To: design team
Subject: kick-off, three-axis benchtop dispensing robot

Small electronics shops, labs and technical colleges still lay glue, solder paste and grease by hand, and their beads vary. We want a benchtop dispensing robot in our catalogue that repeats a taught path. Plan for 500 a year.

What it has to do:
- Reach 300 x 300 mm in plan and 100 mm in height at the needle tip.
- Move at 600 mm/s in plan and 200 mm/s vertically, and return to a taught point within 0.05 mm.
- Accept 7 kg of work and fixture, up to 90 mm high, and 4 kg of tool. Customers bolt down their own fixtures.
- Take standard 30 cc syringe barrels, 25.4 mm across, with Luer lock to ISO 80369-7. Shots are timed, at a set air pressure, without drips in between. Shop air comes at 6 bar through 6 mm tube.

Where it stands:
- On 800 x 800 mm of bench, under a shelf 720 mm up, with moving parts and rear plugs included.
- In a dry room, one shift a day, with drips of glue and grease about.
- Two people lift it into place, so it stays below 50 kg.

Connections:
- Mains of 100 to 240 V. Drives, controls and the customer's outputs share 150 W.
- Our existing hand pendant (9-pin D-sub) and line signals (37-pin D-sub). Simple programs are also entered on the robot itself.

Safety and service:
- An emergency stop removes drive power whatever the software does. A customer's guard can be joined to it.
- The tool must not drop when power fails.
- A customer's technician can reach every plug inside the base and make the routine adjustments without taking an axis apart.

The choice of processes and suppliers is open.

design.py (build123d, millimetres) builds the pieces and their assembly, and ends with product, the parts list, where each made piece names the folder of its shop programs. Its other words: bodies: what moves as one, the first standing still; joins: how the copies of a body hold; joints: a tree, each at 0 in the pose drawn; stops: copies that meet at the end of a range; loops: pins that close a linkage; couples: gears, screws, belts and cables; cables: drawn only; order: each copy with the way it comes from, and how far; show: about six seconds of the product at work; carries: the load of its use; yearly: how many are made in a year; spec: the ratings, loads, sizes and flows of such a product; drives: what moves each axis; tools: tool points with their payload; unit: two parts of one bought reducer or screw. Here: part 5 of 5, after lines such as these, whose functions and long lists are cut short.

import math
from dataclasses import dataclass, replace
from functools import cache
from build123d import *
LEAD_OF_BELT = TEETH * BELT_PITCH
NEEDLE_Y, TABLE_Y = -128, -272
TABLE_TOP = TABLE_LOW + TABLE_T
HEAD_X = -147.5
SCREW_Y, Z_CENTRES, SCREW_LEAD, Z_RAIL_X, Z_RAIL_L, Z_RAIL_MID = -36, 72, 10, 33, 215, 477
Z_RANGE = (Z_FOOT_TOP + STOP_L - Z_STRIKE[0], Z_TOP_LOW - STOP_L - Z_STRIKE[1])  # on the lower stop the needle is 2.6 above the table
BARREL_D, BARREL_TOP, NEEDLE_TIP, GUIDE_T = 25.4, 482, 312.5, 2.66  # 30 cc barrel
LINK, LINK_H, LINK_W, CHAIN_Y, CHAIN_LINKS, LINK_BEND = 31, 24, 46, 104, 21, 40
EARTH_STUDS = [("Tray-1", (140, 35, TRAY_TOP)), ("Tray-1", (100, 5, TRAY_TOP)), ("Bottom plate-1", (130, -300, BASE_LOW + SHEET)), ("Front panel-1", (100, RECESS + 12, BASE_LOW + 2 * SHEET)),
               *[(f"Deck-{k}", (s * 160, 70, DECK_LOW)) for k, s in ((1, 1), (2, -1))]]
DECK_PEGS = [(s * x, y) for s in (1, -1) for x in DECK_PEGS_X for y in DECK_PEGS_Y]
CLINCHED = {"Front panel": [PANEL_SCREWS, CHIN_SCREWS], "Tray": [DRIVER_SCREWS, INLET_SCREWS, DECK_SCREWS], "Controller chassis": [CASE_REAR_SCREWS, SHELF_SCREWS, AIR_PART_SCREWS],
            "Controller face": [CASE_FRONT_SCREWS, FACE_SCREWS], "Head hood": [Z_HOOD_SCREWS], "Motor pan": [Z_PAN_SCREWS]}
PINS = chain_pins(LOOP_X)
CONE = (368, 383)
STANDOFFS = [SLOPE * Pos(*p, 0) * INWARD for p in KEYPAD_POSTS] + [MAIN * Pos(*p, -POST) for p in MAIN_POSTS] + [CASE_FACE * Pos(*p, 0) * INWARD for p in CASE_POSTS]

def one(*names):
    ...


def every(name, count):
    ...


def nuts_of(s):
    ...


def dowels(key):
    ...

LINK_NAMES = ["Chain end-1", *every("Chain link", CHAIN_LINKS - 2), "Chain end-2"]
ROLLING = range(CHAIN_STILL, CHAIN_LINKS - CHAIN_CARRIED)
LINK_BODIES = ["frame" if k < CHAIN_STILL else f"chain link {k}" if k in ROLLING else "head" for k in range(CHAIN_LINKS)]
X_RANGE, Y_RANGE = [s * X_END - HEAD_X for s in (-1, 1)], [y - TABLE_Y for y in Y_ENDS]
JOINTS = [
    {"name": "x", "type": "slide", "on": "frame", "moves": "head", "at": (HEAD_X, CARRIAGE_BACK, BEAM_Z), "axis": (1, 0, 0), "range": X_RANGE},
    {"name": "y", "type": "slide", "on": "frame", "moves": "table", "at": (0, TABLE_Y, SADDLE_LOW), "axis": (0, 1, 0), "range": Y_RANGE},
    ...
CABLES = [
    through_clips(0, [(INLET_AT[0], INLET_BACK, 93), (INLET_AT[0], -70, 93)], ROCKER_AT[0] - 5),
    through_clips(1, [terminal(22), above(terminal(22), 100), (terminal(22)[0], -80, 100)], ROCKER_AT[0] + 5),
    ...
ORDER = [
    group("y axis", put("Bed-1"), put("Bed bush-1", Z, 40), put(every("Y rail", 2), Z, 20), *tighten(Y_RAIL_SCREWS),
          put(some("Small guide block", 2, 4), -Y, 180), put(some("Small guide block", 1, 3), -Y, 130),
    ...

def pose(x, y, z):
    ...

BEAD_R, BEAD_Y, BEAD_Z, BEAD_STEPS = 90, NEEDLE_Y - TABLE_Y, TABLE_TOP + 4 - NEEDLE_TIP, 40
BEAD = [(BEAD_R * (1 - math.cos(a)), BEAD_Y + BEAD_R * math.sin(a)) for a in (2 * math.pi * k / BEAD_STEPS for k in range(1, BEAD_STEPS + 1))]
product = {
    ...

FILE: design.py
    "joins": [
        *[[f"Deck stud-{k + 1}", "Deck-1" if x > 0 else "Deck-2", "press"] for k, (x, _) in enumerate(DECK_PEGS)],
        *[[f"Standoff-{k + 1}", ("Front panel-1", "Tray-1", "Controller face-1")[k // 6], "press"] for k in range(len(STANDOFFS))],
        *[[f"Earth stud-{k + 1}", sheet, "press"] for k, (sheet, _) in enumerate(EARTH_STUDS)], *[[nut, f"{sheet}-1", "press"] for sheet, sets in CLINCHED.items() for s in sets for nut in nuts_of(s)],
        ["Keypad overlay-1", "Front panel-1", "glue"], ["Controller overlay-1", "Controller face-1", "glue"], *[[name, "Controller chassis-1", "glue"] for name in every("Controller foot", 4)],
        ["Keypad display-1", "Keypad board-1", "solder"], ["Controller display-1", "Timer board-1", "solder"],
        ["Mains switch-1", "Front panel-1", "snap"], ["Grommet-1", "Right head cover-1", "snap"], ["Grommet-2", "Beam cover-1", "snap"],
        *[[f"Large cable bush-{k}", "Right column-1" if k < 3 else "Left column-1", "snap"] for k in range(1, 5)], ["Window bush-1", "Head hood-1", "snap"],
        *[[name, "Beam-1", "snap"] for name in every("Small cable bush", 2) + one("Beam bush")], ["Bed bush-1", "Bed-1", "snap"],
        *[[f"Hole plug-{k + 1}", sheet, "snap"] for k, sheet in enumerate(2 * ["Bed cover-1"] + ["Head strip-1"] + 4 * ["Head hood-1"])],
        *[[f"Idler pin-{k}", f"Tension slide-{k}", "press"] for k in (1, 2)], *[[f"Idler bearing outer-{k}", f"Idler-{(k + 1) // 2}", "press"] for k in range(1, 5)],
        ["Foot bearing inner-1", "Ball screw-1", "press"], *[[f"Outboard bearing outer-{k}", f"Bearing bracket-{k}", "press"] for k in (1, 2)],
        *[[f"Outboard bearing inner-{k}", f"Motor rotor-{k}", "glue"] for k in (1, 2)],  # medium retaining compound
        # The dowels are m6 in H7, drawn at their nominal size
        *[[name, piece, "press"] for key, piece in (("foot", "Back plate-1"), ("top", "Back plate-1"), ("head", "Carriage-1"), ("bed", "Cross member-3")) for name in dowels(key)],
        *[[name, f"Cross member-{k // 2 + 1}", "press"] for k, name in enumerate(dowels("cross"))], *[[name, ("Right side-1", "Left side-1")[k // 2], "press"] for k, name in enumerate(dowels("column"))],
        *[[name, "Beam-1", "press"] for name in every("Long dowel", 4)],
        ["Air splitter-1", "Air inlet-1", "press"],  # held by the fitting's collet and sealed by its O-ring
        # The piston seals by its lip, the cap by a bayonet and an O-ring
        ["Syringe piston-1", "Syringe barrel-1", "press"], ["Air cap-1", "Syringe barrel-1", "press"],
        *[[LINK_NAMES[k], LINK_NAMES[k + 1], "linked"] for k in range(CHAIN_LINKS - 1) if LINK_BODIES[k] == LINK_BODIES[k + 1]],  # hinged like the others, but never bent
    ],
    "joints": JOINTS,
    "loops": [{"between": [LINK_BODIES[ROLLING[-1]], "head"], "at": tuple(PINS[ROLLING[-1] + 1]), "axis": (0, 1, 0)}],
    "stops": [*[{"joint": "x", "at": at, "between": ["Carriage-1", f"Rubber stop-{2 * k + 2}"]} for k, at in enumerate(X_RANGE)],
              *[{"joint": "y", "at": at, "between": ["Saddle-1", f"Rubber stop-{2 * k + 8}"]} for k, at in enumerate(Y_RANGE)],
              *[{"joint": "z", "at": at, "between": ["Slide-1", f"Rubber stop-{k + 5}"]} for k, at in enumerate(Z_RANGE)]],
    "couples": [
        *[{"follows": f"{axis} rotor", "drive": axis, "ratio": 360 / LEAD_OF_BELT, "between": [f"Pulley-{k}", f"Belt block-{k}"], "belt": f"{axis.upper()} belt-1"} for k, axis in ((1, "x"), (2, "y"))],
        *[{"follows": f"{axis} idler", "drive": f"{axis} rotor", "between": [f"Idler-{k}", f"Pulley-{k}"], "belt": f"{axis.upper()} belt-1"} for k, axis in ((1, "x"), (2, "y"))],
        {"follows": "z screw", "drive": "z", "ratio": -360 / SCREW_LEAD, "between": ["Ball screw-1", "Ball nut-1"], "unit": True},
        {"follows": "z rotor", "drive": "z screw", "between": ["Pulley-3", "Pulley-4"], "belt": "Z belt-1"},
    ],
    # 1.2 N m held and 0.57 N m at 600 rpm on a pitch radius of 9.55; on the screw 0.35 N m at 1200 rpm, at 90%
    "drives": [{"joint": "x", "by": ["Motor-1", "Motor rotor-1"], "rated": 60, "peak": 125, "speed": 600},
               {"joint": "y", "by": ["Motor-2", "Motor rotor-2"], "rated": 60, "peak": 125, "speed": 600},
               {"joint": "z", "by": ["Brake motor-1", "Brake motor rotor-1"], "rated": 200, "peak": 650, "speed": 200, "brake": True}],
    "tools": [{"on": "Needle-1", "at": (HEAD_X, NEEDLE_Y, NEEDLE_TIP), "payload_kg": 4}, {"on": "Table-1", "at": (0, TABLE_Y, TABLE_TOP), "payload_kg": 7}],
    "carries": [{"on": ["Table-1"], "newtons": 70}, {"on": ["Tool plate-1"], "newtons": 40}],
    "cables": CABLES,
    "order": ORDER,
    "show": [{"move": pose(0, BEAD_Y, 0), "seconds": 0.7}, {"move": pose(0, BEAD_Y, BEAD_Z), "seconds": 0.6},
             *[{"move": pose(x, y, BEAD_Z), "seconds": 0.09, "steady": True} for x, y in BEAD],
             {"move": pose(0, BEAD_Y, 0), "seconds": 0.6}, {"move": pose(0, 0, 0), "seconds": 0.7}],
    "spec": {"size": [697, 738, 652], "grams": 39400, "volts": 230, "watts": 150,
             "flows": [{"of": "adhesive", "bar": 6, "in": (HEAD_X, NEEDLE_Y, CONE[0] - 2), "out": (HEAD_X, NEEDLE_Y, NEEDLE_TIP + 1), "bore": 1}]},
}
